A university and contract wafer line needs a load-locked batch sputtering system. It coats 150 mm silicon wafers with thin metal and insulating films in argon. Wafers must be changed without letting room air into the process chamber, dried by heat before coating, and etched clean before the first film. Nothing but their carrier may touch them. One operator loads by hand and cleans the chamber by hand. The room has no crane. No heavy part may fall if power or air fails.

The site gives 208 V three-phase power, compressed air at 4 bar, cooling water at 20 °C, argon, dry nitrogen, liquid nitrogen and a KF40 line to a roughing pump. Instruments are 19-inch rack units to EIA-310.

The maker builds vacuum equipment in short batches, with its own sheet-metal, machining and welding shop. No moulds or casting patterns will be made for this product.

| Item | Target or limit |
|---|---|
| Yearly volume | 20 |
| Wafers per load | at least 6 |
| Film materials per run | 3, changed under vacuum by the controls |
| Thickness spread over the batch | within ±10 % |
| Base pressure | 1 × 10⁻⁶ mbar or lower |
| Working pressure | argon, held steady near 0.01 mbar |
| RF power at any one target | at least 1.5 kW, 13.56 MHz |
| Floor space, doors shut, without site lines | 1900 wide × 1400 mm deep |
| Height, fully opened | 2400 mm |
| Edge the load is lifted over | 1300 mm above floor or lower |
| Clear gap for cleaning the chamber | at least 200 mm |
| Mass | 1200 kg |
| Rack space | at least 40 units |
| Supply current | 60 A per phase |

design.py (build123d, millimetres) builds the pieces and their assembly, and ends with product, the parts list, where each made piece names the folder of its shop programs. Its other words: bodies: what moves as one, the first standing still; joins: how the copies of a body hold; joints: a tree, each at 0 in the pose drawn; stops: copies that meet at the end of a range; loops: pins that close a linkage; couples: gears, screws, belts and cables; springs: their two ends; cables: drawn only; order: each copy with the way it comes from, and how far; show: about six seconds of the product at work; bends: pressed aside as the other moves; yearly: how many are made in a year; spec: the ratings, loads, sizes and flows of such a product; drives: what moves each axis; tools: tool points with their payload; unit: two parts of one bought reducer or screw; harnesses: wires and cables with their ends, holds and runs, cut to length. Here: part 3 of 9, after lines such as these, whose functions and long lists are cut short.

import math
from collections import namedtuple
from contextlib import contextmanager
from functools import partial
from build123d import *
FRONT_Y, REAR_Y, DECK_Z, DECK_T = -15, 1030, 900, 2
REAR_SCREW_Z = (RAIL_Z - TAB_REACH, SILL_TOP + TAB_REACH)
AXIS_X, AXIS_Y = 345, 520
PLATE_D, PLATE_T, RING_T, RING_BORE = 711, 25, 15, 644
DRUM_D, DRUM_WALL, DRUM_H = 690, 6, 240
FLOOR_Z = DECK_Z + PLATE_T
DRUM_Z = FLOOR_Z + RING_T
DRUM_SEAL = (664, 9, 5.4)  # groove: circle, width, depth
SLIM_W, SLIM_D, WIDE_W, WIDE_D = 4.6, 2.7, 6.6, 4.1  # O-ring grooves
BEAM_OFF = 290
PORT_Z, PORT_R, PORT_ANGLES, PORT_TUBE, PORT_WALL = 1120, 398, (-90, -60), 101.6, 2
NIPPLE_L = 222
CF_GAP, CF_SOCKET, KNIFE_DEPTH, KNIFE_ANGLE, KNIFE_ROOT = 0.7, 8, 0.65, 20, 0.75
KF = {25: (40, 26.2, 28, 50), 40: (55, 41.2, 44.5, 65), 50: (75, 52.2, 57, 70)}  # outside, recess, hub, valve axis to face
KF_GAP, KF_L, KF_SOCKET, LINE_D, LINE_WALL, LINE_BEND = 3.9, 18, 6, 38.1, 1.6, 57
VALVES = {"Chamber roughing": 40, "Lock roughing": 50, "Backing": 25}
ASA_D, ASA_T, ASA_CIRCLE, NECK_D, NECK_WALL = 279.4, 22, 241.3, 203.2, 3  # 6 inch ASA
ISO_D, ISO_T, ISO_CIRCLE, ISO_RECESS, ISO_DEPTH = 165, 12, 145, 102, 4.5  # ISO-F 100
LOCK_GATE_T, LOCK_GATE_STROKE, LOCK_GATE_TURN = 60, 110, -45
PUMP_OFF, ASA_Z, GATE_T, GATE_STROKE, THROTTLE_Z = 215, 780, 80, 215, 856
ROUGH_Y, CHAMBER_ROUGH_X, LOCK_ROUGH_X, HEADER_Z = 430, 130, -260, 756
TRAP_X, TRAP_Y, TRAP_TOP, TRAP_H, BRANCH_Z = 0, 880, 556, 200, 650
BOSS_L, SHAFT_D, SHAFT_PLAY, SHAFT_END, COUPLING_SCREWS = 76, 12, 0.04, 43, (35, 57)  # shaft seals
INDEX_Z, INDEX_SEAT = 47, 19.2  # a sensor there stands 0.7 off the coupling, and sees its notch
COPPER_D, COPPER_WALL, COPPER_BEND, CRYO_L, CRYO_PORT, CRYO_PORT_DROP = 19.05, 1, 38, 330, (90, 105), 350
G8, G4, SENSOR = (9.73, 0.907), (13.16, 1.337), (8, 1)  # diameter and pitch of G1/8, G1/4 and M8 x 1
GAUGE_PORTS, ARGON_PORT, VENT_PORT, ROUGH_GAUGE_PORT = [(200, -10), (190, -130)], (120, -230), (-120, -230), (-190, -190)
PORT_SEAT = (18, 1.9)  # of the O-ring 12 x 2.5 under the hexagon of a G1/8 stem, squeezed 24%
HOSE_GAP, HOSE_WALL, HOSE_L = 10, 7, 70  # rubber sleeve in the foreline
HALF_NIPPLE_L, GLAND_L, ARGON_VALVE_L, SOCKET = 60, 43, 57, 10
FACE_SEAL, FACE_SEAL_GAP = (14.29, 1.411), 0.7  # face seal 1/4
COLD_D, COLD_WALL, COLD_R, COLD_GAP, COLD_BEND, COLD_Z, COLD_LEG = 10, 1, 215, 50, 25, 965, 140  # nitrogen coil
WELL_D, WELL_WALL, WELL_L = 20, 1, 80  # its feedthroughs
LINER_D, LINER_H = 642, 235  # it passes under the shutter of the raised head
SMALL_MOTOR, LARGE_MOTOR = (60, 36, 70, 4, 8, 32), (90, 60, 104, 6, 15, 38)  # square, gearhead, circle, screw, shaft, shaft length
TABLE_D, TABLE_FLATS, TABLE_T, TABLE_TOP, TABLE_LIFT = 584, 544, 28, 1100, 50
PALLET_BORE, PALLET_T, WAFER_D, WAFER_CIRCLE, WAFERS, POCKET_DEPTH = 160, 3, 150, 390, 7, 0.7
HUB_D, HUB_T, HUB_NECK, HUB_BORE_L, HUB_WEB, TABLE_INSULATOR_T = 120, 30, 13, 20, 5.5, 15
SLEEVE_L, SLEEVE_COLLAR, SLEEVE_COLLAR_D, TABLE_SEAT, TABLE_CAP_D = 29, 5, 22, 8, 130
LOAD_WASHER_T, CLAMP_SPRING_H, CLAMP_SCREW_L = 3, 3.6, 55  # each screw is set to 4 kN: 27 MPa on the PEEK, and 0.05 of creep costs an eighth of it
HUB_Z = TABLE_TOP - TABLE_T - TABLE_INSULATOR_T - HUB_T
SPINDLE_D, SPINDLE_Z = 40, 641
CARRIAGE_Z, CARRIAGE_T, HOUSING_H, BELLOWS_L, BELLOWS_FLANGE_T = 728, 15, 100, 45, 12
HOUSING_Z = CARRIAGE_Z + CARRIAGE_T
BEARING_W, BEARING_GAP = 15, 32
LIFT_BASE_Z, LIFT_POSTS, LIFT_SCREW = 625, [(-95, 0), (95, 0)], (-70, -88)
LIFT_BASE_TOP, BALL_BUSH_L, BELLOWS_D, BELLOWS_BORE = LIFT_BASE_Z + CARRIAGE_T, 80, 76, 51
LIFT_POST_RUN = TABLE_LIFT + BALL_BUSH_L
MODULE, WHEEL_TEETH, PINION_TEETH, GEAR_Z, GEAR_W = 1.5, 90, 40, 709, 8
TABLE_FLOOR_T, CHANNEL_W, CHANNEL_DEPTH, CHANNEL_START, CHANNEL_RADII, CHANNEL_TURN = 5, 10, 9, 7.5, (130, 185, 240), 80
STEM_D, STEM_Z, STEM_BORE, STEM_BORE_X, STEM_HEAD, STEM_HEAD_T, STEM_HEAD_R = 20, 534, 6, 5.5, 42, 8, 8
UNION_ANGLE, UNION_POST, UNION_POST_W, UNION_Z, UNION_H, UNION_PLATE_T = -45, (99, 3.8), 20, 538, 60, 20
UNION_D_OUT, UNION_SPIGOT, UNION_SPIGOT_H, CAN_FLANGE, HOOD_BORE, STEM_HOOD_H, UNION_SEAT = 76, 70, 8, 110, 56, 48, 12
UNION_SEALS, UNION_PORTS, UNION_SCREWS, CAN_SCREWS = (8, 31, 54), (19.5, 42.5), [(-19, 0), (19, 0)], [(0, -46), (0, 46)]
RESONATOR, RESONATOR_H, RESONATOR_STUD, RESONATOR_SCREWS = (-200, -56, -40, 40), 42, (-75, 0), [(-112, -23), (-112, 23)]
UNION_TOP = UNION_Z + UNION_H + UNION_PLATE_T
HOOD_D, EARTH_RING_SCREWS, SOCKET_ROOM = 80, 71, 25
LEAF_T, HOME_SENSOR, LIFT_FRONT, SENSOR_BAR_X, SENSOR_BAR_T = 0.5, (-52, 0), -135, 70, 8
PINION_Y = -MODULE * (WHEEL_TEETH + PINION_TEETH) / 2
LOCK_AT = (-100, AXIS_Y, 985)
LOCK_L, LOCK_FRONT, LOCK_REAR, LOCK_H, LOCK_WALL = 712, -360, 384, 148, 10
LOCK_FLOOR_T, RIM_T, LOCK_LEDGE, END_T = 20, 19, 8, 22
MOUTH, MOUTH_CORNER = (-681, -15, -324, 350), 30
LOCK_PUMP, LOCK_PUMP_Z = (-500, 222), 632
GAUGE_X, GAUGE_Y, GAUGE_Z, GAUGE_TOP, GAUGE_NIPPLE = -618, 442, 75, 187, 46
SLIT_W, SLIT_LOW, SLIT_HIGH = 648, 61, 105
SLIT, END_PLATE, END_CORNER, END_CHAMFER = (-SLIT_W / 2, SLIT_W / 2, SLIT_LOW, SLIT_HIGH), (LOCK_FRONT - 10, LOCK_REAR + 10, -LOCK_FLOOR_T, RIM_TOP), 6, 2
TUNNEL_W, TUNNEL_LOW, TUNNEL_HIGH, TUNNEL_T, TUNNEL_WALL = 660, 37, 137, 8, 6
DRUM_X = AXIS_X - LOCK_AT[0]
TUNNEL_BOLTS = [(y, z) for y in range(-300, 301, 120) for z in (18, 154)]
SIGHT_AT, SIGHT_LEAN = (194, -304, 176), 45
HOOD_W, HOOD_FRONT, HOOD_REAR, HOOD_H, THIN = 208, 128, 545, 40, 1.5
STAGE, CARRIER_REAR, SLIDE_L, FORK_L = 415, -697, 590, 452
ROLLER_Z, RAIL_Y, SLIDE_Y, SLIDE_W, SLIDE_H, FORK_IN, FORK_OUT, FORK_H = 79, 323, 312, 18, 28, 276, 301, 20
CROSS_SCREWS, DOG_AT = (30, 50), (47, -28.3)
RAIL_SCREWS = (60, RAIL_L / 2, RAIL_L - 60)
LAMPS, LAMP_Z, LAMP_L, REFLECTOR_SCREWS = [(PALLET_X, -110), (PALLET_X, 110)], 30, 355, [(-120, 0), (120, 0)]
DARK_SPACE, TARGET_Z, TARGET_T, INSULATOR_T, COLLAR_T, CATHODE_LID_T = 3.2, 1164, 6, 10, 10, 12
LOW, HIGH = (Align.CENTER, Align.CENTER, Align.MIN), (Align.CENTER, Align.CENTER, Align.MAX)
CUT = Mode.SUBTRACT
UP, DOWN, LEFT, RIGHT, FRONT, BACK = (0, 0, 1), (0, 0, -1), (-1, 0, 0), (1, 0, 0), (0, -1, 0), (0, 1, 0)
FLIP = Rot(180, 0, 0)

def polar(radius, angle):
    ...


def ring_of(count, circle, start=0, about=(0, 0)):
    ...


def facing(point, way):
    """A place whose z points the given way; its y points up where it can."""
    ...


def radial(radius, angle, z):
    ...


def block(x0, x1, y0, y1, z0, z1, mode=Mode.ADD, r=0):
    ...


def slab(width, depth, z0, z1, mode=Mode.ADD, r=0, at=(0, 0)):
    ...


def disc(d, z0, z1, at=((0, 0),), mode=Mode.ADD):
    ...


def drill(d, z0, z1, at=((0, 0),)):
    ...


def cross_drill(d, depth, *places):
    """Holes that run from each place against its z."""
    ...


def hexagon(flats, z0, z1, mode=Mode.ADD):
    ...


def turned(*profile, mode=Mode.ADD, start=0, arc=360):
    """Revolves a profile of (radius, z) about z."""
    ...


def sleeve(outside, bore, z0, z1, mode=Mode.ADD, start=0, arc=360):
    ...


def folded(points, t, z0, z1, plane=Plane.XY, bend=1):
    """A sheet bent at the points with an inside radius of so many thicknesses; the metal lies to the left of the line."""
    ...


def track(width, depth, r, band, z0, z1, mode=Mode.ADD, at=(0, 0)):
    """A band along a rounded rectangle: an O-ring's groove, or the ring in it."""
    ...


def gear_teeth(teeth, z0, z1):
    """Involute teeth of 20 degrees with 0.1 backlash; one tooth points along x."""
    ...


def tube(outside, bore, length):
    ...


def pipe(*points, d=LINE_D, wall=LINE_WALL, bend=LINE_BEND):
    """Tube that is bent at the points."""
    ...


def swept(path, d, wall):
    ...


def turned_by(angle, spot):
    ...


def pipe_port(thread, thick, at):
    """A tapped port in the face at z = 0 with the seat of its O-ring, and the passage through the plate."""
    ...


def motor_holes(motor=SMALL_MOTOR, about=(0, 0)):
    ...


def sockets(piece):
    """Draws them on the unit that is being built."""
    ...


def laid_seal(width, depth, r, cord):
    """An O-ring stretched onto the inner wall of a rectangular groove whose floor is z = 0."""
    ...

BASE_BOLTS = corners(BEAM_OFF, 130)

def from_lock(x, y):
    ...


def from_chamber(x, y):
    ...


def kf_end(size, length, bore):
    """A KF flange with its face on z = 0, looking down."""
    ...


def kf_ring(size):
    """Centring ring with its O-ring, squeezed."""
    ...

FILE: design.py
def kf_clamp(size):
    """One of two like halves; each has a wing screw that draws the other to it."""
    r, bore = KF[size][0] / 2, KF[size][2] / 2 + 1.25
    root, mouth = 4.7, 4.97 + 0.268 * (r - bore)
    with BuildPart() as clamp:
        disc(2 * r + 15, -8, 8)
        block(-r - 19, r + 21, -9, 9, -8, 8)  # lugs
        with Locations(facing((r + 15, 0, 0), FRONT)):
            Cylinder(4, 20, align=LOW)
        block(r + 13.5, r + 16.5, -26, -14, -13, 13)
        turned((0, -8), (bore, -8), (bore, -mouth), (r + 1, -root), (r + 1, root), (bore, mouth), (bore, 8), (0, 8), mode=CUT)
        split(bisect_by=Plane.XZ)
    return clamp.part


def make_kf25_ring():
    return kf_ring(25)


def make_kf25_clamp():
    return kf_clamp(25)


def make_kf40_ring():
    return kf_ring(40)


def make_kf50_ring():
    return kf_ring(50)


def make_kf40_clamp():
    return kf_clamp(40)


def make_kf50_clamp():
    return kf_clamp(50)


ISO_HOLES = ring_of(8, ISO_CIRCLE, 22.5)


def iso_disc():
    """ISO-F 100; its sealing face is z = 0."""
    disc(ISO_D, 0, ISO_T)
    drill(ISO_RECESS, 0, ISO_DEPTH)
    drill(9, 0, ISO_T, ISO_HOLES)


def make_iso100_flange():
    with BuildPart() as flange:
        iso_disc()
        drill(PORT_TUBE - 2 * PORT_WALL, 0, ISO_T)
        drill(PORT_TUBE + 0.2, CF_SOCKET, ISO_T)
    return flange.part


def make_iso100_ring():  # centring ring with its O-ring, squeezed, and the outer ring
    lip = ISO_RECESS - 0.3
    with BuildPart() as ring:
        sleeve(lip + 18, lip - 1, -KF_GAP / 2, KF_GAP / 2)
        sleeve(lip, lip - 3, -3.9, 3.9)
    return ring.part


SHAFT_SEALS, COUPLING_FLAT, FLAT_X = (12, 19), (COUPLING_SCREWS[0] - 4, COUPLING_SCREWS[0] + 4), SHAFT_D / 2 - 1


def make_seal_boss():  # stands on the air side of a wall; a bush, two O-rings and a seat for a sensor
    with BuildPart() as boss:
        turned((8, -6), (14.95, -6), (14.95, 0), (20, 0), (20, BOSS_L - 10), (42, BOSS_L - 10), (42, BOSS_L), (11.5, BOSS_L), (11.5, 27), (6.5, 27), (6.5, 6), (8, 6))
        for z in SHAFT_SEALS:
            drill(16.2, z - 1.7, z + 1.7)
        drill(4, BOSS_L - 10, BOSS_L, motor_holes())
        cross_drill(SENSOR[0], 12, radial(20, 0, INDEX_Z))
        block(INDEX_SEAT, 21, -10, 10, INDEX_Z - 8, INDEX_Z + 8, CUT)
    return boss.part


def drive_shaft(reach):
    """Ground bar through a seal boss, in its frame."""
    r = (SHAFT_D - SHAFT_PLAY) / 2
    turned((0, -reach), (r - 1, -reach), (r, 3 - reach), (r, SHAFT_END - 0.5), (r - 0.5, SHAFT_END), (0, SHAFT_END))
    shaft_flat(*COUPLING_FLAT)


def shaft_flat(z0, z1):
    block(FLAT_X, SHAFT_D, -SHAFT_D, SHAFT_D, z0, z1, CUT)


def make_shaft_coupling():  # in the seal boss's frame
    with BuildPart() as coupling:
        turned((SHAFT_D / 2, 27.2), (10, 27.2), (10, 68), (4, 68), (4, SHAFT_END + 1), (SHAFT_D / 2, SHAFT_END + 1))
        cross_drill(4, 10, *[radial(10, 0, z) for z in COUPLING_SCREWS])
        block(7.5, 11, -10, 10, INDEX_Z - 5, INDEX_Z + 5, CUT)
    return coupling.part


# ======================================================================== Chamber
DRUM_SCREWS = ring_of(6, 692, 30)
BELLOWS_SCREWS = ring_of(6, 96)
ROUGH_PORT = (CHAMBER_ROUGH_X - AXIS_X, ROUGH_Y - AXIS_Y)
COLD_LEGS = [turned_by(side * COLD_GAP / 2, (-2 * side * COLD_BEND, -COLD_R)) for side in (1, -1)]
BASE_SOCKETS = [(NECK_D, NECK_WALL, (0, PUMP_OFF)), (LINE_D, LINE_WALL, ROUGH_PORT), *[(KF[25][2], 2, at) for at in GAUGE_PORTS]]  # tube, wall, place
SPINDLE_HOLE, BOSS_HOLE, SLIT_CORNER = 52, 30, 20
DRUM_SLIT = [LOCK_AT[2] - DRUM_Z + z for z in (TUNNEL_LOW + TUNNEL_T, TUNNEL_HIGH - TUNNEL_T)]

def make_base_plate():
    with BuildPart() as plate:
        disc(PLATE_D, 0, PLATE_T)
        chamfer(plate.edges().filter_by(GeomType.CIRCLE), 1.5)
        drill(SPINDLE_HOLE, 0, PLATE_T)
        for d, wall, at in BASE_SOCKETS + [(6.3, 0.9, ARGON_PORT)]:
            drill(d - 2 * wall, 0, PLATE_T, [at])
            drill(d + 0.2, 0, SOCKET, [at])
        pipe_port(G8, PLATE_T, [VENT_PORT, ROUGH_GAUGE_PORT])
        drill(WELL_D + 0.2, 0, PLATE_T, COLD_LEGS)
        drill(6.6, 0, PLATE_T, DRUM_SCREWS)
        drill(11, 0, 8, DRUM_SCREWS)
        drill(10, 0, 19, BASE_BOLTS + LIFT_POSTS)
        drill(6, 0, 12, BELLOWS_SCREWS)
        drill(10, PLATE_T - 19, PLATE_T, ring_of(3, 580, 270 - 15))  # for eye bolts
    return plate.part


def make_drum_flange():  # its sealing face is z = 0; the upper one's holes take the eyes that lift the drum
    circle, width, depth = DRUM_SEAL
    with BuildPart() as flange:
        turned((RING_BORE / 2, 0), (PLATE_D / 2 - 1.5, 0), (PLATE_D / 2, 1.5), (PLATE_D / 2, RING_T - 2), (PLATE_D / 2 - 2, RING_T), (RING_BORE / 2, RING_T))
        sleeve(circle + width, circle - width, 0, depth, CUT)
        drill(6, 0, 11.5, DRUM_SCREWS)
    return flange.part


def make_drum_wall():
    with BuildPart() as wall:
        sleeve(DRUM_D, DRUM_D - 2 * DRUM_WALL, 0, DRUM_H)
        with BuildSketch(Plane.YZ):
            with Locations((0, sum(DRUM_SLIT) / 2)):
                RectangleRounded(SLIT_W, DRUM_SLIT[1] - DRUM_SLIT[0], SLIT_CORNER)
        extrude(amount=-DRUM_D, mode=CUT)
        cross_drill(PORT_TUBE + 0.2, 40, *[radial(DRUM_D / 2 + 5, a, PORT_Z - DRUM_Z) for a in PORT_ANGLES])
    return wall.part


def make_chamber_liner():  # catches stray film, and lifts out for blasting
    carrier, sight = [LOCK_AT[2] + z for z in (SLIT_LOW - 5, SLIT_HIGH + 5)], (PORT_Z - 50, PORT_Z + 50)
    with BuildPart() as liner:
        sleeve(LINER_D, LINER_D - 2 * THIN, 0, LINER_H)
        for middle, arc, (low, high) in [(180, 150, carrier), (65, 20, carrier), (-65, 20, carrier)] + [(a, 18, sight) for a in PORT_ANGLES]:
            sleeve(LINER_D + 10, LINER_D - 10, low - FLOOR_Z, high - FLOOR_Z, CUT, middle - arc / 2, arc)
    return liner.part


def cold_trap_line():
    ends = [polar(COLD_R, side * COLD_GAP / 2 - 90) for side in (1, -1)]
    with BuildLine() as path:
        for leg, end in zip(COLD_LEGS, ends):
            FilletPolyline((*leg, -COLD_LEG), (*leg, 0), (*end, 0), radius=COLD_BEND)
        ThreePointArc(ends[0], (0, COLD_R), ends[1])
    return path.wire()


def make_cold_trap():  # one turn of tube for liquid nitrogen, which freezes water out
    with BuildPart() as coil:
        swept(cold_trap_line(), COLD_D, COLD_WALL)
    return coil.part


def make_cold_trap_well():  # a leg hangs in vacuum in this thin tube and is welded only to its far end, so the plate loses 2 W
    with BuildPart() as well:
        sleeve(WELL_D, COLD_D + 0.3, 0, WELL_L)
        drill(WELL_D - 2 * WELL_WALL, 2, WELL_L)
    return well.part


def make_ion_gauge():  # KF25
    with BuildPart() as gauge:
        add(kf_end(25, 30, 24))
        turned((12, 30), (14, 30), (19, 34), (19, 105), (24, 105), (24, 135), (0, 135), (0, 100), (12, 100))
        sockets("Ion gauge")
    return gauge.part


def make_capacitance_gauge():  # KF25
    with BuildPart() as gauge:
        disc(82, 30, 140)
        fillet(gauge.edges().filter_by(GeomType.CIRCLE), 3)
        add(kf_end(25, 30, 24))
        sockets("Capacitance gauge")
    return gauge.part


def screwed_stem():
    """G1/8, below z = 0."""
    disc(G8[0], -8, 0)
    disc(11.8, 0.3 - PORT_SEAT[1], 0)  # keeps the O-ring from being drawn in
    hexagon(21, 0, 7)
    disc(10, 7, 18)


def make_thermocouple_gauge():
    with BuildPart() as gauge:
        screwed_stem()
        turned((0, 18), (13, 18), (16, 21), (16, 62), (0, 62))
        drill(5, -8, 50)
        sockets("Thermocouple gauge")
    return gauge.part


def make_vent_valve():  # shut by its spring
    with BuildPart() as valve:
        screwed_stem()
        slab(25, 25, 18, 40, r=2)
        slab(30, 38, 40, 72, r=5)
        drill(4, -8, 20)
        sockets("Vent valve")
    return valve.part


def make_argon_gland():  # with its captive nut; its bead lies on z = 0
    with BuildPart() as gland:
        hexagon(19.05, -12.7, 7.9)
        drill(FACE_SEAL[0], -12.7, 0)
        disc(8.9, 7.9, 16)
        disc(6.35, 16, GLAND_L)
        drill(4.6, 0, GLAND_L)
    return gland.part


def make_argon_gasket():
    return tube(11.9, 5.6, FACE_SEAL_GAP)


def make_argon_valve():  # drawn open
    with BuildPart() as valve:
        disc(12.2, 0, ARGON_VALVE_L)
        disc(FACE_SEAL[0], 4.8, ARGON_VALVE_L - 4.8)
        block(-11.2, 17.3, -14.25, 14.25, 14.25, 42.75)
        with Locations(radial(17.3, 0, 28.5)):
            Cylinder(17, 43.5, align=LOW)
        drill(4.6, 0, ARGON_VALVE_L)
        sockets("Argon valve")
    return valve.part


def port_tube(length):
    return tube(PORT_TUBE, PORT_TUBE - 2 * PORT_WALL, length)


def line_tube(length):
    return tube(LINE_D, LINE_D - 2 * LINE_WALL, length)


def make_viewport_tube():
    return port_tube(NIPPLE_L - 2 * CF_SOCKET)


def tunnel_plate():
    """In the lock's frame; it ends on the drum."""
    block(2 * END_T, DRUM_X - 90, -TUNNEL_W / 2, TUNNEL_W / 2, 0, TUNNEL_T)
    drill(DRUM_D, 0, TUNNEL_T, [(DRUM_X, 0)])


def make_tunnel_floor():
    with BuildPart() as plate:
        tunnel_plate()
    return plate.part


SIGHT = Pos(*SIGHT_AT) * Rot(0, -SIGHT_LEAN, 0)  # the face of the slanted sight port
SIGHT_MITRE = Plane((SIGHT * FLIP).inverse() * Pos(0, 0, TUNNEL_HIGH))


def make_tunnel_roof():
    with BuildPart() as plate:
        tunnel_plate()
        cross_drill(LINE_D - 2 * LINE_WALL, 110, Pos(0, 0, TUNNEL_T - TUNNEL_HIGH) * SIGHT)
    return plate.part


def make_tunnel_side():  # the front one; the rear one is turned over
    half = (TUNNEL_HIGH - TUNNEL_LOW) / 2 - TUNNEL_T
    with BuildPart() as side:
        block(2 * END_T, DRUM_X - 90, -TUNNEL_W / 2, TUNNEL_WALL - TUNNEL_W / 2, -half, half)
        drill(DRUM_D, -half, half, [(DRUM_X, 0)])
    return side.part


def end_plate():
    """x runs to the rear and y up, as the lock's y and z."""
    block(*END_PLATE, 0, END_T, r=END_CORNER)
    block(*SLIT, 0, END_T, CUT, 4)


SLIT_Z = (SLIT_LOW + SLIT_HIGH) / 2
TUNNEL_SEAL = (SLIT_W + 30, 76, 20)


def make_tunnel_flange():
    with BuildPart() as flange:
        end_plate()
        chamfer([e for face in flange.faces().filter_by(Plane.XY) for e in face.outer_wire().edges()], END_CHAMFER)
        track(*TUNNEL_SEAL, WIDE_W, 0, WIDE_D, CUT, (0, SLIT_Z))
        drill(9, 0, END_T, TUNNEL_BOLTS)
    return flange.part


def make_tunnel_seal():
    return laid_seal(*TUNNEL_SEAL, 5.33)


# ======================================================================== Pumping
ASA_HOLES = ring_of(8, ASA_CIRCLE, 22.5)


def make_pump_neck():
    with BuildPart() as neck:
        sleeve(NECK_D, NECK_D - 2 * NECK_WALL, 0, DECK_Z - ASA_Z)
        cross_drill(BOSS_HOLE, 20, radial(NECK_D / 2 + 5, 0, THROTTLE_Z - ASA_Z - 10))
    return neck.part


def make_pump_flange():  # 6 inch ASA, plain face
    with BuildPart() as flange:
        sleeve(ASA_D, NECK_D - 2 * NECK_WALL, 0, ASA_T)
        drill(NECK_D + 0.2, 10, ASA_T)
        drill(22, 0, ASA_T, ASA_HOLES)
    return flange.part


VANE_SCREWS = (-50, 50)


def make_throttle_shaft():
    with BuildPart() as shaft:
        drive_shaft(NECK_D - 10)
        shaft_flat(-NECK_D, -7)
        cross_drill(4, 14, *[radial(7, 0, z - NECK_D / 2) for z in VANE_SCREWS])
    return shaft.part


def make_throttle_vane():
    with BuildPart() as vane:
        disc(186, 0, 2)
        drill(4.5, 0, 2, [(0, y) for y in VANE_SCREWS])
    return vane.part


def make_gate_valve():  # 6 inch ASA at both faces, with their O-rings; the cylinder points along x
    with BuildPart() as valve:
        disc(ASA_D, 0, GATE_T)
        block(-125, 345, -ASA_D / 2 + 5, ASA_D / 2 - 5, 12, GATE_T - 12, r=6)
        block(345, 361, -ASA_D / 2, ASA_D / 2, 5, GATE_T - 5)
        with Locations(facing((361, 0, GATE_T / 2), RIGHT)):
            Cylinder(30, 270, align=LOW)
        block(-103, 103 + GATE_STROKE, -103.2, 103.2, 29.9, 50.1, CUT, 20)
        drill(NECK_D - 2 * NECK_WALL, 0, GATE_T)
        drill(20, 0, 22, ASA_HOLES)
        drill(20, GATE_T - 22, GATE_T, ASA_HOLES)
        sockets("Gate valve")
    return valve.part


def make_gate():
    with BuildPart() as gate:
        slab(206, 206, 30, 50, r=40)
    return gate.part


def make_lock_gate_valve():  # ISO-F 100 at both faces; it keeps the turbo pump running while the lock is open
    middle = LOCK_GATE_T / 2
    with BuildPart() as valve:
        disc(ISO_D, 0, LOCK_GATE_T)
        block(0, 180, -68, 68, middle - 16, middle + 16)
        block(180, 192, -74, 74, middle - 27, middle + 27)
        with Locations(facing((192, 0, middle), RIGHT)):
            Cylinder(25, 153, align=LOW)
        block(265, 335, -11, 11, middle + 20, middle + 45)  # pilot valve
        block(-55, 55 + LOCK_GATE_STROKE, -55.2, 55.2, middle - 6.1, middle + 6.1, CUT, 10)
        drill(PORT_TUBE - 2 * PORT_WALL, 0, LOCK_GATE_T)
        for d, depth, spots in ((ISO_RECESS, ISO_DEPTH, [(0, 0)]), (8, 22, ISO_HOLES)):
            drill(d, 0, depth, spots)
            drill(d, LOCK_GATE_T - depth, LOCK_GATE_T, spots)
        sockets("Lock gate valve")
    return valve.part


def make_lock_gate():
    with BuildPart() as gate:
        slab(110, 110, LOCK_GATE_T / 2 - 6, LOCK_GATE_T / 2 + 6, r=20)
    return gate.part


BACKING_PORT = (87, 145)  # out from the turbo pump's axis, and down from its flange
VALVE_SEAT, VALVE_STROKES = 28, {25: 20, 40: 28, 50: 33}


def make_cryopump():  # hangs from its 6 inch ASA flange at z = 0
    r, end = NECK_D / 2, kf_end(25, 55, 24)
    with BuildPart() as vessel:
        turned((r - 3, 0), (ASA_D / 2, 0), (ASA_D / 2, -ASA_T), (r, -ASA_T), (r, -CRYO_L), (0, -CRYO_L), (0, -60), (22, -60), (22, 8 - CRYO_L), (r - 3, 8 - CRYO_L))
        sleeve(NECK_D + 2, NECK_D - 2, -CRYO_L, 12 - CRYO_L)  # the rim of its floor
        drill(22, -ASA_T, 0, ASA_HOLES)
        slab(2 * r - 4, 4, -62, -40)  # inlet louvres on their bar
        for ring in (30, 50, 70, 90):
            turned((ring, -44), (ring + 1.5, -44), (ring - 12.5, -28), (ring - 14, -28))
        disc(22, -CRYO_L - 50, -CRYO_L, [(-84, 20)])  # relief valve
        valve = -CRYO_PORT_DROP - 55  # the roughing valve for regeneration, shut
        disc(20, valve, -CRYO_L, [(84, 20)])
        block(70, 110, 5, 125, valve - 35, valve, r=6)
        disc(34, valve - 70, valve - 35, [CRYO_PORT])
        with Locations(Pos(*CRYO_PORT, -CRYO_PORT_DROP) * FLIP):
            add(end)
        with Locations((0, 0, -CRYO_L)):
            add(cold_head())
        sockets("Cryopump")
    return vessel.part


def cold_head():
    with BuildPart() as head:
        slab(116, 116, -60, 0, r=10)
        block(-66, 66, -80, 130, -170, -60, r=12)
        with Locations(*[facing((x, 130, -100), BACK) for x in (-34, 34)]):  # helium couplings
            Cylinder(11, 70, align=LOW)
            with Locations((0, 0, 34)):
                Cylinder(17, 28, align=LOW)
        drill(11, -66, -60, [(x, 112) for x in (-50, 50)])  # the sunk screws of its cover
        disc(8.5, -66, -61, [(x, 112) for x in (-50, 50)])
    return head.part


def make_turbo_pump():  # ISO-F 100 inlet, KF25 backing port
    end, (out, down) = kf_end(25, 35, 24), BACKING_PORT
    with BuildPart() as pump:
        iso_disc()
        turned((0, ISO_T), (54, ISO_T), (54, 85), (66, 95), (66, 170), (50, 195), (0, 195))
        with Locations(radial(out, 90, down) * FLIP):
            add(end)
        drill(98, 0, 40)
        drill(30, 0, down + 15)
        cross_drill(24, out, radial(out, 90, down))
        sockets("Turbo pump")
    return pump.part


def angle_valve(name):
    """One port looks up and one along x; the air cylinder hangs below, and a spring shuts the valve."""
    size = VALVES[name]
    reach, body = KF[size][3], KF[size][2] + 20
    with BuildPart() as valve:
        end = kf_end(size, reach - 15, size - 1)
        disc(body, -45, 32)
        slab(body, body, -140, -45, r=8)
        with Locations(facing((0, 0, reach), DOWN), facing((reach, 0, 0), LEFT)):
            add(end)
        drill(size + 4, -30, VALVE_SEAT)
        drill(8.1, -60 - VALVE_STROKES[size], -30)
        cross_drill(size - 1, reach, facing((0, 0, reach), UP), facing((reach, 0, 0), RIGHT))
        sockets(f"{name} valve")
    return valve.part


def poppet(size):
    with BuildPart() as piece:
        disc(size + 3.8, VALVE_SEAT - 6, VALVE_SEAT)
        disc(8, -60, VALVE_SEAT - 6)
    return piece.part


def make_backing_valve():
    return angle_valve("Backing")


def make_backing_poppet():
    return poppet(25)


def make_chamber_roughing_poppet():
    return poppet(40)


def make_lock_roughing_poppet():
    return poppet(50)


def make_chamber_roughing_valve():
    return angle_valve("Chamber roughing")


def make_lock_roughing_valve():
    return angle_valve("Lock roughing")


KF_STUB = KF_GAP + KF_L - KF_SOCKET  # from the mating face to the tube's end
HEADER_ENDS = (LOCK_ROUGH_X + KF[50][3] + KF_STUB, CHAMBER_ROUGH_X - KF[40][3] - KF_STUB)
BRANCH_WAY = [(0, y - ROUGH_Y, z - HEADER_Z) for y, z in ((ROUGH_Y, HEADER_Z - 8), (ROUGH_Y, BRANCH_Z), (TRAP_Y, BRANCH_Z), (TRAP_Y, TRAP_TOP + KF_STUB))]
STUB_L = DECK_Z + SOCKET - HEADER_Z - KF[40][3] - KF_STUB
HEADER_SPLIT = HEADER_ENDS[0] + STUB_L + HOSE_GAP / 2
TURBO_Z, TEE_X, STAY_Y = LOCK_PUMP_Z - 2 * KF_GAP - LOCK_GATE_T, -110, 540
BACKING_VALVE = (*from_lock(LOCK_PUMP[0], LOCK_PUMP[1] - BACKING_PORT[0] - KF_GAP - KF[25][3]), TURBO_Z - BACKING_PORT[1])
BACKING_WAY = [(*BACKING_VALVE[:2], BACKING_VALVE[2] + KF[25][3] + KF_STUB), (*BACKING_VALVE[:2], BRANCH_Z), (TRAP_X - 16, BACKING_VALVE[1], BRANCH_Z)]
CRYO_FACE = (*from_chamber(CRYO_PORT[0], PUMP_OFF + CRYO_PORT[1]), ASA_Z - GATE_T - CRYO_PORT_DROP)
REGENERATION_WAY = [(*CRYO_FACE[:2], CRYO_FACE[2] + KF_STUB), *[(*at, 450) for at in (CRYO_FACE[:2], (307, 968), (TEE_X, 968), (TEE_X, 760))],
                    (TEE_X, 760, BRANCH_Z), (TEE_X, BACKING_VALVE[1] + 4.5, BRANCH_Z)]
STAY_EYE = (AXIS_X - BEAM_OFF, REAR_SCREW_Z[0])  # x, z


def make_chamber_roughing_stub():  # a second one ends the header
    return line_tube(STUB_L)


def make_lock_roughing_stub():
    return line_tube(LOCK_AT[2] - 10 - HEADER_Z - KF[50][3] - KF_STUB)


def make_foreline_header():
    with BuildPart() as header:
        sleeve(LINE_D, LINE_D - 2 * LINE_WALL, HEADER_SPLIT + HOSE_GAP / 2 - TRAP_X, HEADER_ENDS[1] - TRAP_X)
        cross_drill(32, LINE_D, radial(LINE_D, -90, 0))
    return header.part


def make_foreline_sleeve():  # thick hose over two tube ends: it takes up what the weldments are off by
    return tube(LINE_D + 2 * HOSE_WALL, LINE_D, HOSE_L)


def make_hose_clamp():
    r = LINE_D / 2 + HOSE_WALL
    with BuildPart() as clamp:
        sleeve(2 * r + 1.6, 2 * r, -6, 6)
        block(-11, 11, r + 0.2, r + 10, -6, 6, r=2)
    return clamp.part


def make_foreline_branch():  # origin on the header's axis
    with BuildPart() as branch:
        pipe(*BRANCH_WAY)
        cross_drill(LINE_D, 60, facing((30, 0, 0), RIGHT))  # saddle
        cross_drill(16, 20, facing((-25, BACKING_VALVE[1] - ROUGH_Y, BRANCH_Z - HEADER_Z), LEFT))
    return branch.part


def make_backing_pipe():  # from the turbo pump's valve to the foreline
    with BuildPart() as line:
        pipe(*BACKING_WAY, d=COPPER_D, wall=COPPER_WALL, bend=COPPER_BEND)
        cross_drill(LINE_D, 60, facing((TRAP_X, BACKING_VALVE[1] + 30, BRANCH_Z), BACK))  # saddle
        cross_drill(15, 12, facing((TEE_X, BACKING_VALVE[1] + 12, BRANCH_Z), BACK))
    return line.part


def make_regeneration_pipe():  # roughs the cryopump after it is warmed
    with BuildPart() as line:
        pipe(*REGENERATION_WAY, d=COPPER_D, wall=COPPER_WALL, bend=COPPER_BEND)
        cross_drill(COPPER_D, 60, facing((TEE_X + 30, BACKING_VALVE[1], BRANCH_Z), RIGHT))  # saddle
    return line.part


def make_foreline_stay():  # carries the trap's weight; origin on the branch's axis, y up
    x, y = STAY_EYE[0] - TRAP_X, STAY_EYE[1] - BRANCH_Z
    with BuildPart() as stay:
        with BuildSketch():
            SlotCenterPoint((x / 2, y / 2), (x, y), 26)
        extrude(amount=5)
        drill(LINE_D, 0, 5)
        drill(7, 0, 5, [(x, y)])
    return stay.part


def make_sieve_trap():  # KF40 above and below
    with BuildPart() as trap:
        end = kf_end(40, 45, 38)
        Cylinder(65, 150, rotation=(90, 0, 0))
        fillet(trap.edges().filter_by(GeomType.CIRCLE), 18)
        with Locations(Pos(0, 0, -TRAP_H / 2), Pos(0, 0, TRAP_H / 2) * FLIP):
            add(end)
        drill(38, -TRAP_H / 2, TRAP_H / 2)
    return trap.part


def make_foreline_elbow():  # KF40
    reach = KF[40][3]
    with BuildPart() as elbow:
        end = kf_end(40, 6, LINE_D - 2 * LINE_WALL)
        pipe((0, 0, -6), (0, 0, -reach), (0, reach - 6, -reach))
        with Locations(FLIP, facing((0, reach, -reach), FRONT)):
            add(end)
    return elbow.part


# ======================================================================== Table and its drive
TABLE_SCREWS, HOUSING_SCREWS, NUT_SCREWS = ring_of(4, 90, 45), ring_of(4, 104, 45), [(-19, 0), (19, 0)]
HUB_SCREWS, RIM_R, RIM_BEND = ring_of(4, 32, 45), TABLE_D / 2 + DARK_SPACE, 4
HEIGHT_FLAG = facing((SENSOR_BAR_X, LIFT_FRONT + 1.5, CARRIAGE_T / 2), FRONT)  # a steel dowel, flush in the carriage, for the sensors to see
SPIGOT_R, SHIELD_Z, LIFT_POST_D = PALLET_BORE / 2 - 0.3, TABLE_TOP - TABLE_T - DARK_SPACE - 2, 19.99
SENSOR_BAR_SCREWS = [(x, CARRIAGE_T / 2) for x in (-8, 8)]
TABLE_HEIGHTS = [(0, CARRIAGE_Z + CARRIAGE_T / 2 - LIFT_BASE_Z - k * TABLE_LIFT / 2) for k in range(3)]
STEM_L, FINGER_SCREWS = TABLE_TOP - TABLE_T - STEM_Z, ring_of(6, EARTH_RING_SCREWS, 15)


def face_groove(bore, z, way=1):
    """For a cord of 3.5, which lies against the inner wall."""
    sleeve(bore + 9.6, bore, *sorted((z, z + way * SLIM_D)), CUT)


def table_plate(z0, z1):
    """Two flats let the fork pass."""
    with BuildSketch(Plane.XY.offset(z0)) as outline:
        Circle(TABLE_D / 2)
        Rectangle(TABLE_D + 2, TABLE_FLATS, mode=Mode.INTERSECT)
    extrude(outline.sketch, amount=z1 - z0)


def make_table():  # z = 0 is the underside of its floor; one channel winds through both halves
    inner, middle, outer = CHANNEL_RADII
    with BuildPart() as table:
        table_plate(TABLE_FLOOR_T, TABLE_T)
        turned((0, TABLE_T), (SPIGOT_R, TABLE_T), (SPIGOT_R, TABLE_T + 1), (SPIGOT_R - 2, TABLE_T + PALLET_T), (0, TABLE_T + PALLET_T))  # centres the pallet
        drill(TABLE_CAP_D, TABLE_T, TABLE_T + PALLET_T)
        drill(SLEEVE_COLLAR_D + 1, TABLE_SEAT, TABLE_T, TABLE_SCREWS)
        drill(10, 0, TABLE_SEAT, TABLE_SCREWS)
        with BuildSketch(Plane.XY.offset(TABLE_FLOOR_T)):
            for r, start, end in ((inner, 0, CHANNEL_TURN), (middle, -CHANNEL_TURN, CHANNEL_TURN), (outer, -CHANNEL_TURN, 92)):
                SlotArc(Edge.make_three_point_arc(*[polar(r, a) for a in (start, (start + end) / 2, end)]), CHANNEL_W)
            for angle, start, end in ((0, CHANNEL_START, inner), (CHANNEL_TURN, inner, middle), (-CHANNEL_TURN, middle, outer)):
                SlotCenterPoint(polar((start + end) / 2, angle), polar(end, angle), CHANNEL_W)
            mirror(about=Plane.YZ)
        extrude(amount=CHANNEL_DEPTH, dir=UP, mode=CUT)
    return table.part


def make_table_floor():  # brazed over the channel, which is then nickel-plated like the stem: the water wets one metal only
    with BuildPart() as floor:
        table_plate(0, TABLE_FLOOR_T)
        drill(11, 0, TABLE_FLOOR_T, TABLE_SCREWS)
        drill(STEM_BORE + 1, 0, TABLE_FLOOR_T, ring_of(2, 2 * STEM_BORE_X + 1))
    return floor.part


def make_table_shield():  # an earthed pan, a dark space under and round the table, but for the fork's way
    with BuildPart() as shield:
        disc(2 * RIM_R + 4, 0, 2 + TABLE_T)
        fillet(shield.edges().group_by(Axis.Z)[0], RIM_BEND + 2)
        offset(amount=-2, openings=shield.faces().sort_by(Axis.Z)[-1])
        slab(TABLE_D + 20, TABLE_FLATS, 0, 2 + TABLE_T, Mode.INTERSECT)
        drill(HUB_D + 8, 0, 2)
    return shield.part


def make_table_cap():  # keeps film and plasma off the earthed screws and their sleeves; a hook lifts it by the hole
    return tube(TABLE_CAP_D - 0.6, 4, PALLET_T)


def make_table_stem():  # carries RF, and water up one bore and down the other
    with BuildPart() as stem:
        turned((0, 0), (STEM_D / 2 - 1, 0), (STEM_D / 2, 3), (STEM_D / 2, STEM_L), (0, STEM_L))
        for angle, port in zip((0, 180), UNION_PORTS):
            z = UNION_Z + port - STEM_Z
            drill(STEM_BORE, z - 4, STEM_L, [polar(STEM_BORE_X, angle)])
            cross_drill(5, STEM_D / 2 - STEM_BORE_X, radial(STEM_D / 2, angle, z))
    return stem.part


def make_stem_head():  # the insulator presses it against the table
    with BuildPart() as head:
        slab(STEM_HEAD, STEM_HEAD, -STEM_HEAD_T, 0, r=STEM_HEAD_R)
        drill(STEM_D + 0.1, -STEM_HEAD_T, 0)
        sleeve(36.8, 30, -1.9, 0, CUT)
    return head.part


def make_stem_bush():
    return tube(24.08, STEM_D + 0.1, 20)


def make_union_post():
    high = CARRIAGE_Z - UNION_TOP
    with BuildPart() as post:
        slab(UNION_POST_W, UNION_POST_W, 0, high)
        drill(8, 0, 25)
        drill(8, high - 25, high)
    return post.part


def make_union_plate():  # earthed; its trough and its hood screen contact and stem from the resonator up to the spindle
    post, trough = turned_by(UNION_ANGLE, UNION_POST), UNION_PLATE_T - 3
    with BuildPart() as plate:
        with BuildSketch() as outline:
            Rectangle(14 - RESONATOR_SCREWS[0][0], 70, align=(Align.MAX, Align.CENTER))
            Rectangle(UNION_POST[0] + 16, 50, UNION_ANGLE, align=(Align.MIN, Align.CENTER))
            Circle(CAN_FLANGE / 2)
            fillet(outline.vertices(), 12)
        extrude(amount=UNION_PLATE_T)
        disc(HOOD_D, UNION_PLATE_T, STEM_HOOD_H)
        block(RESONATOR_STUD[0] - 22, 0, -22, 22, 0, trough, CUT, 12)
        for d, high in ((UNION_SPIGOT + 0.2, trough), (HOOD_BORE, STEM_HOOD_H - 4), (SPINDLE_D + 2, STEM_HOOD_H)):
            drill(d, 0, high)
        drill(9, 0, UNION_PLATE_T, [post])
        drill(6.6, 0, UNION_SEAT, CAN_SCREWS + RESONATOR_SCREWS)
        drill(11, UNION_SEAT, UNION_PLATE_T, CAN_SCREWS + RESONATOR_SCREWS)
        drill(4, STEM_HOOD_H - 11, STEM_HOOD_H, FINGER_SCREWS)
    return plate.part


CAN_DROP, CAN_DRAIN, CAN_WINDOW = 16, 5, 21


def make_stem_can():  # clamps the union under the plate and screens the stem's tip; a leak drains through its floor; z = 0 is the union's seat
    r, flange = UNION_D_OUT / 2, CAN_FLANGE / 2
    with BuildPart() as can:
        turned((0, -CAN_DROP), (r + 3, -CAN_DROP), (r + 3, UNION_H - 7), (flange, UNION_H - 7), (flange, UNION_H), (r + 0.1, UNION_H), (r + 0.1, 0), (30, 0),
               (30, 3 - CAN_DROP), (0, 3 - CAN_DROP))
        drill(CAN_DRAIN, -CAN_DROP, 0)
        drill(6, UNION_H - 7, UNION_H, [turned_by(-UNION_ANGLE, at) for at in CAN_SCREWS])
        with BuildSketch(Plane(radial(flange, 0, sum(UNION_PORTS) / 2))):  # a socket reaches both water fittings
            SlotCenterToCenter(UNION_PORTS[1] - UNION_PORTS[0], SOCKET_ROOM, rotation=90)
        extrude(amount=-CAN_WINDOW, mode=CUT)
    return can.part


def make_table_resonator():  # its coil cancels the table's 800 pF, so the 24 A of a 350 V etch stay here and the coax carries 7 A at most
    with BuildPart() as unit:
        block(*RESONATOR, -RESONATOR_H, 0, r=4)
        disc(16, 0, UNION_SPIGOT_H, [RESONATOR_STUD])
        drill(5, -4, UNION_SPIGOT_H, [RESONATOR_STUD])
        drill(6, -11, 0, RESONATOR_SCREWS)
        sockets("Table resonator")
    return unit.part


UNION_FLAT = 36


def make_rotary_union():  # stands still round the stem: two water rings between three O-rings
    with BuildPart() as union:
        sleeve(UNION_D_OUT, STEM_D + 0.2, 0, UNION_H)
        sleeve(UNION_SPIGOT, STEM_D + 0.2, UNION_H, UNION_H + UNION_SPIGOT_H)
        block(UNION_FLAT, UNION_D_OUT, -20, 20, 0, UNION_H, CUT)
        for z in UNION_SEALS:
            drill(STEM_D + 4.2, z - 1.7, z + 1.7)
        for z in UNION_PORTS:
            drill(STEM_D + 7, z - 4, z + 4)
            cross_drill(G4[0], 11, radial(UNION_FLAT, 0, z))
            cross_drill(6, UNION_FLAT - 9, radial(UNION_FLAT, 0, z))
        drill(5, UNION_H - 5, UNION_H + UNION_SPIGOT_H, [turned_by(-UNION_ANGLE, at) for at in UNION_SCREWS])
    return union.part


FINGER_FREE = 7  # degrees by which the fingers are bent further than they sit
STEM_FINGERS = [turn + angle for turn in (0, 180) for angle in (-45, -15, 15, 45)]


def fingers(line, t, width, angles):
    """Contact fingers round z, each bent along the line of (radius, z)."""
    for angle in angles:
        folded(line, t, -width / 2, width / 2, Plane.XZ.rotated((0, 0, angle)), 2)


def make_stem_contact():  # eight fingers carry 3 A each, and press on the silvered stem with 1.6 N; its tail, along y, is screwed to the resonator
    with BuildPart() as contact:
        disc(39, 0, LEAF_T)
        block(-10, 10, -25, 10 - RESONATOR_STUD[0], 0, LEAF_T, r=6)
        fingers([(15, 0), (22, 0), (STEM_D / 2 + 0.35, 24), (13, 29)], LEAF_T, 4.5, STEM_FINGERS)
        drill(STEM_D + 2, 0, LEAF_T)
        drill(5.5, 0, LEAF_T, [(0, -x) for x, _ in UNION_SCREWS + [RESONATOR_STUD]])
    return contact.part


FINGER_T, EARTH_FINGERS = 0.3, range(0, 360, 30)


def make_earth_ring():
    """Twelve fingers, 2 A and 1.3 N each, lead the return from the silvered spindle straight into the hood. With 2 nH against some 150 by the bearings, 99% goes this way.
    Each is pressed back 2.1 and strained 0.32%, under half of what the mill-hardened strip bears."""
    with BuildPart() as ring:
        sleeve(HOOD_D, 62, 0, FINGER_T)
        fingers([(22, 17), (SPINDLE_D / 2 - 0.23, 14), (30, 0), (33, 0)], FINGER_T, 4, EARTH_FINGERS)
        drill(4.5, 0, FINGER_T, FINGER_SCREWS)
    return ring.part


def make_sensor_bar():  # y up from the lift base; a sensor for each table height
    with BuildPart() as bar:
        block(-15, 15, 0, TABLE_HEIGHTS[0][1] + 14, 0, SENSOR_BAR_T, r=2)
        drill(4.5, 0, SENSOR_BAR_T, SENSOR_BAR_SCREWS)
        drill(SENSOR[0], 0, SENSOR_BAR_T, TABLE_HEIGHTS)
    return bar.part


def make_pallet():  # wafer pockets 150
    with BuildPart() as pallet:
        sleeve(TABLE_D, PALLET_BORE, 0, PALLET_T)
        drill(WAFER_D + 1, PALLET_T - POCKET_DEPTH, PALLET_T, ring_of(WAFERS, WAFER_CIRCLE))
    return pallet.part


def make_wafer():
    with BuildPart() as wafer:
        disc(WAFER_D, 0, 0.675)
        block(69.3, 80, -40, 40, 0, 1, CUT)
    return wafer.part

def make_table_insulator():
    with BuildPart() as insulator:
        sleeve(HUB_D, 24, 0, TABLE_INSULATOR_T)
        drill(10, 0, TABLE_INSULATOR_T, TABLE_SCREWS)
        face_groove(56, 0)
        face_groove(56, TABLE_INSULATOR_T, -1)
        slab(STEM_HEAD + 0.1, STEM_HEAD + 0.1, TABLE_INSULATOR_T - STEM_HEAD_T, TABLE_INSULATOR_T, CUT, STEM_HEAD_R)  # turns the stem
    return insulator.part


def make_screw_sleeve():  # insulates an M6 screw through the live metal, and reaches 7 or more on into the insulator
    r = SLEEVE_COLLAR_D / 2
    with BuildPart() as piece:
        turned((3.15, -SLEEVE_L), (4.9, -SLEEVE_L), (4.9, 0), (r, 0), (r, SLEEVE_COLLAR), (3.15, SLEEVE_COLLAR))
    return piece.part


def make_clamp_screw():  # its two conical washers lie rim to rim, and are 4 high when free
    return sprung_screw(6, CLAMP_SCREW_L, (17, LOAD_WASHER_T), (14, CLAMP_SPRING_H))


def make_table_hub():  # screwed to the spindle's end from above; its rim carries the shield
    rim, web = SHIELD_Z - HUB_Z, HUB_BORE_L + HUB_WEB
    with BuildPart() as hub:
        turned((SPINDLE_D / 2, 0), (32, 0), (32, HUB_NECK), (HUB_D / 2 + 8, HUB_NECK), (HUB_D / 2 + 8, rim), (HUB_D / 2 + 0.2, rim), (HUB_D / 2 + 0.2, HUB_T), (22, HUB_T), (22, web),
               (12, web), (12, HUB_BORE_L), (SPINDLE_D / 2, HUB_BORE_L))
        drill(45.6, 7.7, 12.3)
        drill(6, HUB_NECK, HUB_T, TABLE_SCREWS)
        drill(10, HUB_T + TABLE_INSULATOR_T + TABLE_SEAT - SLEEVE_L - 1, HUB_T, TABLE_SCREWS)
        drill(4.5, HUB_BORE_L, web, HUB_SCREWS)
    return hub.part


def make_spindle():  # hollow for the stem; its bearing seats are k5
    top, seat = HUB_Z + HUB_BORE_L - SPINDLE_Z, HOUSING_Z - SPINDLE_Z
    collar = seat + 2 * BEARING_W + BEARING_GAP
    with BuildPart() as spindle:
        disc(SPINDLE_D - 0.03, 0, top)
        chamfer(spindle.edges().filter_by(GeomType.CIRCLE), 1)
        turned((0, seat - 3), (SPINDLE_D / 2 - 0.015, seat - 3), (SPINDLE_D / 2 + 0.005, seat), (SPINDLE_D / 2 + 0.005, collar), (24, collar), (24, collar + 6), (0, collar + 6))
        drill(24, 0, top)
        drill(4, top - 13, top, HUB_SCREWS)
        block(SPINDLE_D / 2 - 1, SPINDLE_D, -10, 10, GEAR_Z + 8 - SPINDLE_Z, GEAR_Z + 18 - SPINDLE_Z, CUT)  # flat for the gear's set screw
    return spindle.part


SPINDLE_SEALS = (78, 90)


def make_spindle_housing():  # the lower end of the bellows is edge-welded to the thin lip at its top
    seat, lip = 2 * BEARING_W + BEARING_GAP, BELLOWS_D / 2
    with BuildPart() as housing:
        turned((34, 0), (60, 0), (60, 12), (42, 12), (42, HOUSING_H - 7), (lip, HOUSING_H - 7), (lip, HOUSING_H - 5), (lip - 3, HOUSING_H - 5), (lip - 3, HOUSING_H - 1),
               (lip, HOUSING_H - 1), (lip, HOUSING_H), (20.35, HOUSING_H), (20.35, seat + 8), (28, seat + 8), (28, seat), (34, seat))
        for z in SPINDLE_SEALS:
            drill(46, z - 2.2, z + 2.2)
        drill(6, 0, 12, HOUSING_SCREWS)
        drill(SENSOR[0], 0, 12, [HOME_SENSOR])
    return housing.part


def make_bearing_inner_ring():
    return tube(49, 40, BEARING_W)


def make_bearing_outer_ring():
    return tube(68, 49.4, BEARING_W)


def make_outer_spacer():
    return tube(67.9, 61, BEARING_GAP)


def make_inner_spacer():
    return tube(47, 40.1, BEARING_GAP)


BELLOWS_FOLDS, BELLOWS_PLY, BELLOWS_FREE = 44, 0.15, 80


def make_table_bellows():
    """The envelope of an edge-welded bellows, 45 long with the table up and 95 with it down. One end is welded to its flange, the other to the spindle's housing."""
    return tube(BELLOWS_D, BELLOWS_BORE, BELLOWS_L)


def make_bellows_flange():
    with BuildPart() as flange:
        sleeve(112, BELLOWS_BORE, 0, BELLOWS_FLANGE_T)
        face_groove(56, BELLOWS_FLANGE_T, -1)
        drill(6.6, 0, BELLOWS_FLANGE_T, BELLOWS_SCREWS)
    return flange.part


def lift_plate(front):
    block(-120, 120, front, 65, 0, CARRIAGE_T, r=15)


def make_lift_carriage():
    with BuildPart() as plate:
        lift_plate(LIFT_FRONT + 1.5)
        for d, spots in ((61, [(0, 0)]), (32, LIFT_POSTS), (28.2, [LIFT_SCREW]), (12, [(0, PINION_Y)]), (4, motor_holes(about=(0, PINION_Y))), (6.6, HOUSING_SCREWS),
                         (4, [(LIFT_SCREW[0] + x, LIFT_SCREW[1] + y) for x, y in NUT_SCREWS]), (9, [HOME_SENSOR, turned_by(UNION_ANGLE, UNION_POST)])):
            drill(d, 0, CARRIAGE_T, spots)
        drill(11, 0, 6.5, HOUSING_SCREWS)
        cross_drill(10, 42, HEIGHT_FLAG)
    return plate.part


def make_lift_base():
    with BuildPart() as plate:
        lift_plate(LIFT_FRONT)
        for d, spots in ((90, [(0, 0)]), (9, LIFT_POSTS), (25.5, [LIFT_SCREW]), (4, motor_holes(about=LIFT_SCREW)), (34, [turned_by(UNION_ANGLE, UNION_POST)])):
            drill(d, 0, CARRIAGE_T, spots)
        cross_drill(4, 12, *[facing((SENSOR_BAR_X + x, LIFT_FRONT, z), FRONT) for x, z in SENSOR_BAR_SCREWS])
    return plate.part


LIFT_STUD = (10, 1.5, 13)  # diameter, pitch, length


def make_lift_post():  # hardened and ground h6 under the ball bush; its shoulder is the upper stop, and its stud screws into the base plate
    length, shoulder = DECK_Z - LIFT_BASE_TOP, LIFT_POST_RUN
    r, tip = LIFT_STUD[0] / 2, length + LIFT_STUD[2]
    with BuildPart() as post:
        turned((0, 0), (9, 0), (LIFT_POST_D / 2, 1), (LIFT_POST_D / 2, shoulder - 0.8), (10.8, shoulder), (14, shoulder), (14, length),
               (r - 1, length), (r - 1, length + 3), (r, length + 3), (r, tip - 1), (r - 1, tip), (0, tip))
        drill(8, 0, 26)
    return post.part


def make_ball_bush():
    with BuildPart() as bush:
        sleeve(32, 20, 0, BALL_BUSH_L)
        chamfer(bush.edges().filter_by(GeomType.CIRCLE), 1)
    return bush.part


def lead_screw(d, length, journal, collar, motor):
    """z = 0 is the motor's face; the collar rests on a thrust bearing."""
    with BuildPart() as screw:
        turned((0, 1), (journal / 2, 1), (journal / 2, collar), (journal / 2 + 6, collar), (journal / 2 + 6, collar + 10), (journal / 2, collar + 10),
               (journal / 2, collar + 15), (d / 2, collar + 15), (d / 2, length), (0, length))
        drill(motor[4], 0, motor[5] + 1)
        cross_drill(motor[3], journal / 2 + 6, radial(journal / 2 + 6, 0, collar + 4))
    return screw.part


def make_lift_screw():
    return lead_screw(15.9, 160, 24.96, CARRIAGE_T + 11, SMALL_MOTOR)


def make_lift_nut():
    with BuildPart() as piece:
        turned((8, -6), (24, -6), (24, 0), (14, 0), (14, 30), (8, 30))
        drill(4.5, -6, 0, NUT_SCREWS)
    return piece.part


def make_table_gear():
    with BuildPart() as gear:
        gear_teeth(WHEEL_TEETH, 0, GEAR_W)
        disc(58, GEAR_W, 18)
        disc(48, 18, HOUSING_Z - GEAR_Z)
        drill(SPINDLE_D, 0, HOUSING_Z - GEAR_Z)
        cross_drill(6, 14, radial(30, 0, 13))
        drill(10, 0, GEAR_W, [HOME_SENSOR])
    return gear.part


def make_table_pinion():
    with BuildPart() as gear:
        gear_teeth(PINION_TEETH, 0, GEAR_W)
        disc(20, GEAR_W, 18)
        drill(8, 0, 18)
        cross_drill(4, 10, radial(10, 0, 13))
    return gear.part


# ======================================================================== Load lock
LOCK_ROUGH = (LOCK_ROUGH_X - LOCK_AT[0], ROUGH_Y - AXIS_Y)
RAIL_HOLES = [(CARRIER_REAR + x, side * (RAIL_Y - 15)) for side in (-1, 1) for x in RAIL_SCREWS]
LID_SEAL = (MOUTH[1] - MOUTH[0] + 13, MOUTH[3] - MOUTH[2] + 13, MOUTH_CORNER + 6.5)
MOUTH_AT = ((MOUTH[0] + MOUTH[1]) / 2, (MOUTH[2] + MOUTH[3]) / 2)
CAP_SCREWS = ring_of(4, 60, 45)
GAUGE_WAY = [(0, 0, 0)] + [(0, GAUGE_Y - LOCK_REAR + LOCK_WALL, z) for z in (0, GAUGE_TOP - KF_L + KF_SOCKET - GAUGE_Z)]
LOCK_SOCKETS = [(PORT_TUBE, PORT_WALL, LOCK_PUMP), (LINE_D, LINE_WALL, LOCK_ROUGH)]  # tube, wall, place
REFLECTOR_HOLES = [(x + a, y) for x, y in LAMPS for a, _ in REFLECTOR_SCREWS]
CARRIER_SENSORS = [(CARRIER_REAR + DOG_AT[0] + x, -45) for x in (0, STAGE)]  # they sense the dog's magnet through the floor
LOCK_PLATE, WALL_CORNER, LOCK_CORNER, LOCK_EDGE = (-LOCK_L - LOCK_LEDGE, 0, LOCK_FRONT - LOCK_LEDGE, LOCK_REAR + LOCK_LEDGE), 6, 14, 5


def lock_plate(thick):
    """Floor and rim stand out from the walls with a rounded edge."""
    with BuildPart() as plate:
        block(*LOCK_PLATE, 0, thick)
        fillet(plate.edges().filter_by(Axis.Z).group_by(Axis.X)[0], LOCK_CORNER)
        fillet([e for e in plate.edges().filter_by(Plane.XY) if e.center().X < -1], LOCK_EDGE)
    return plate.part
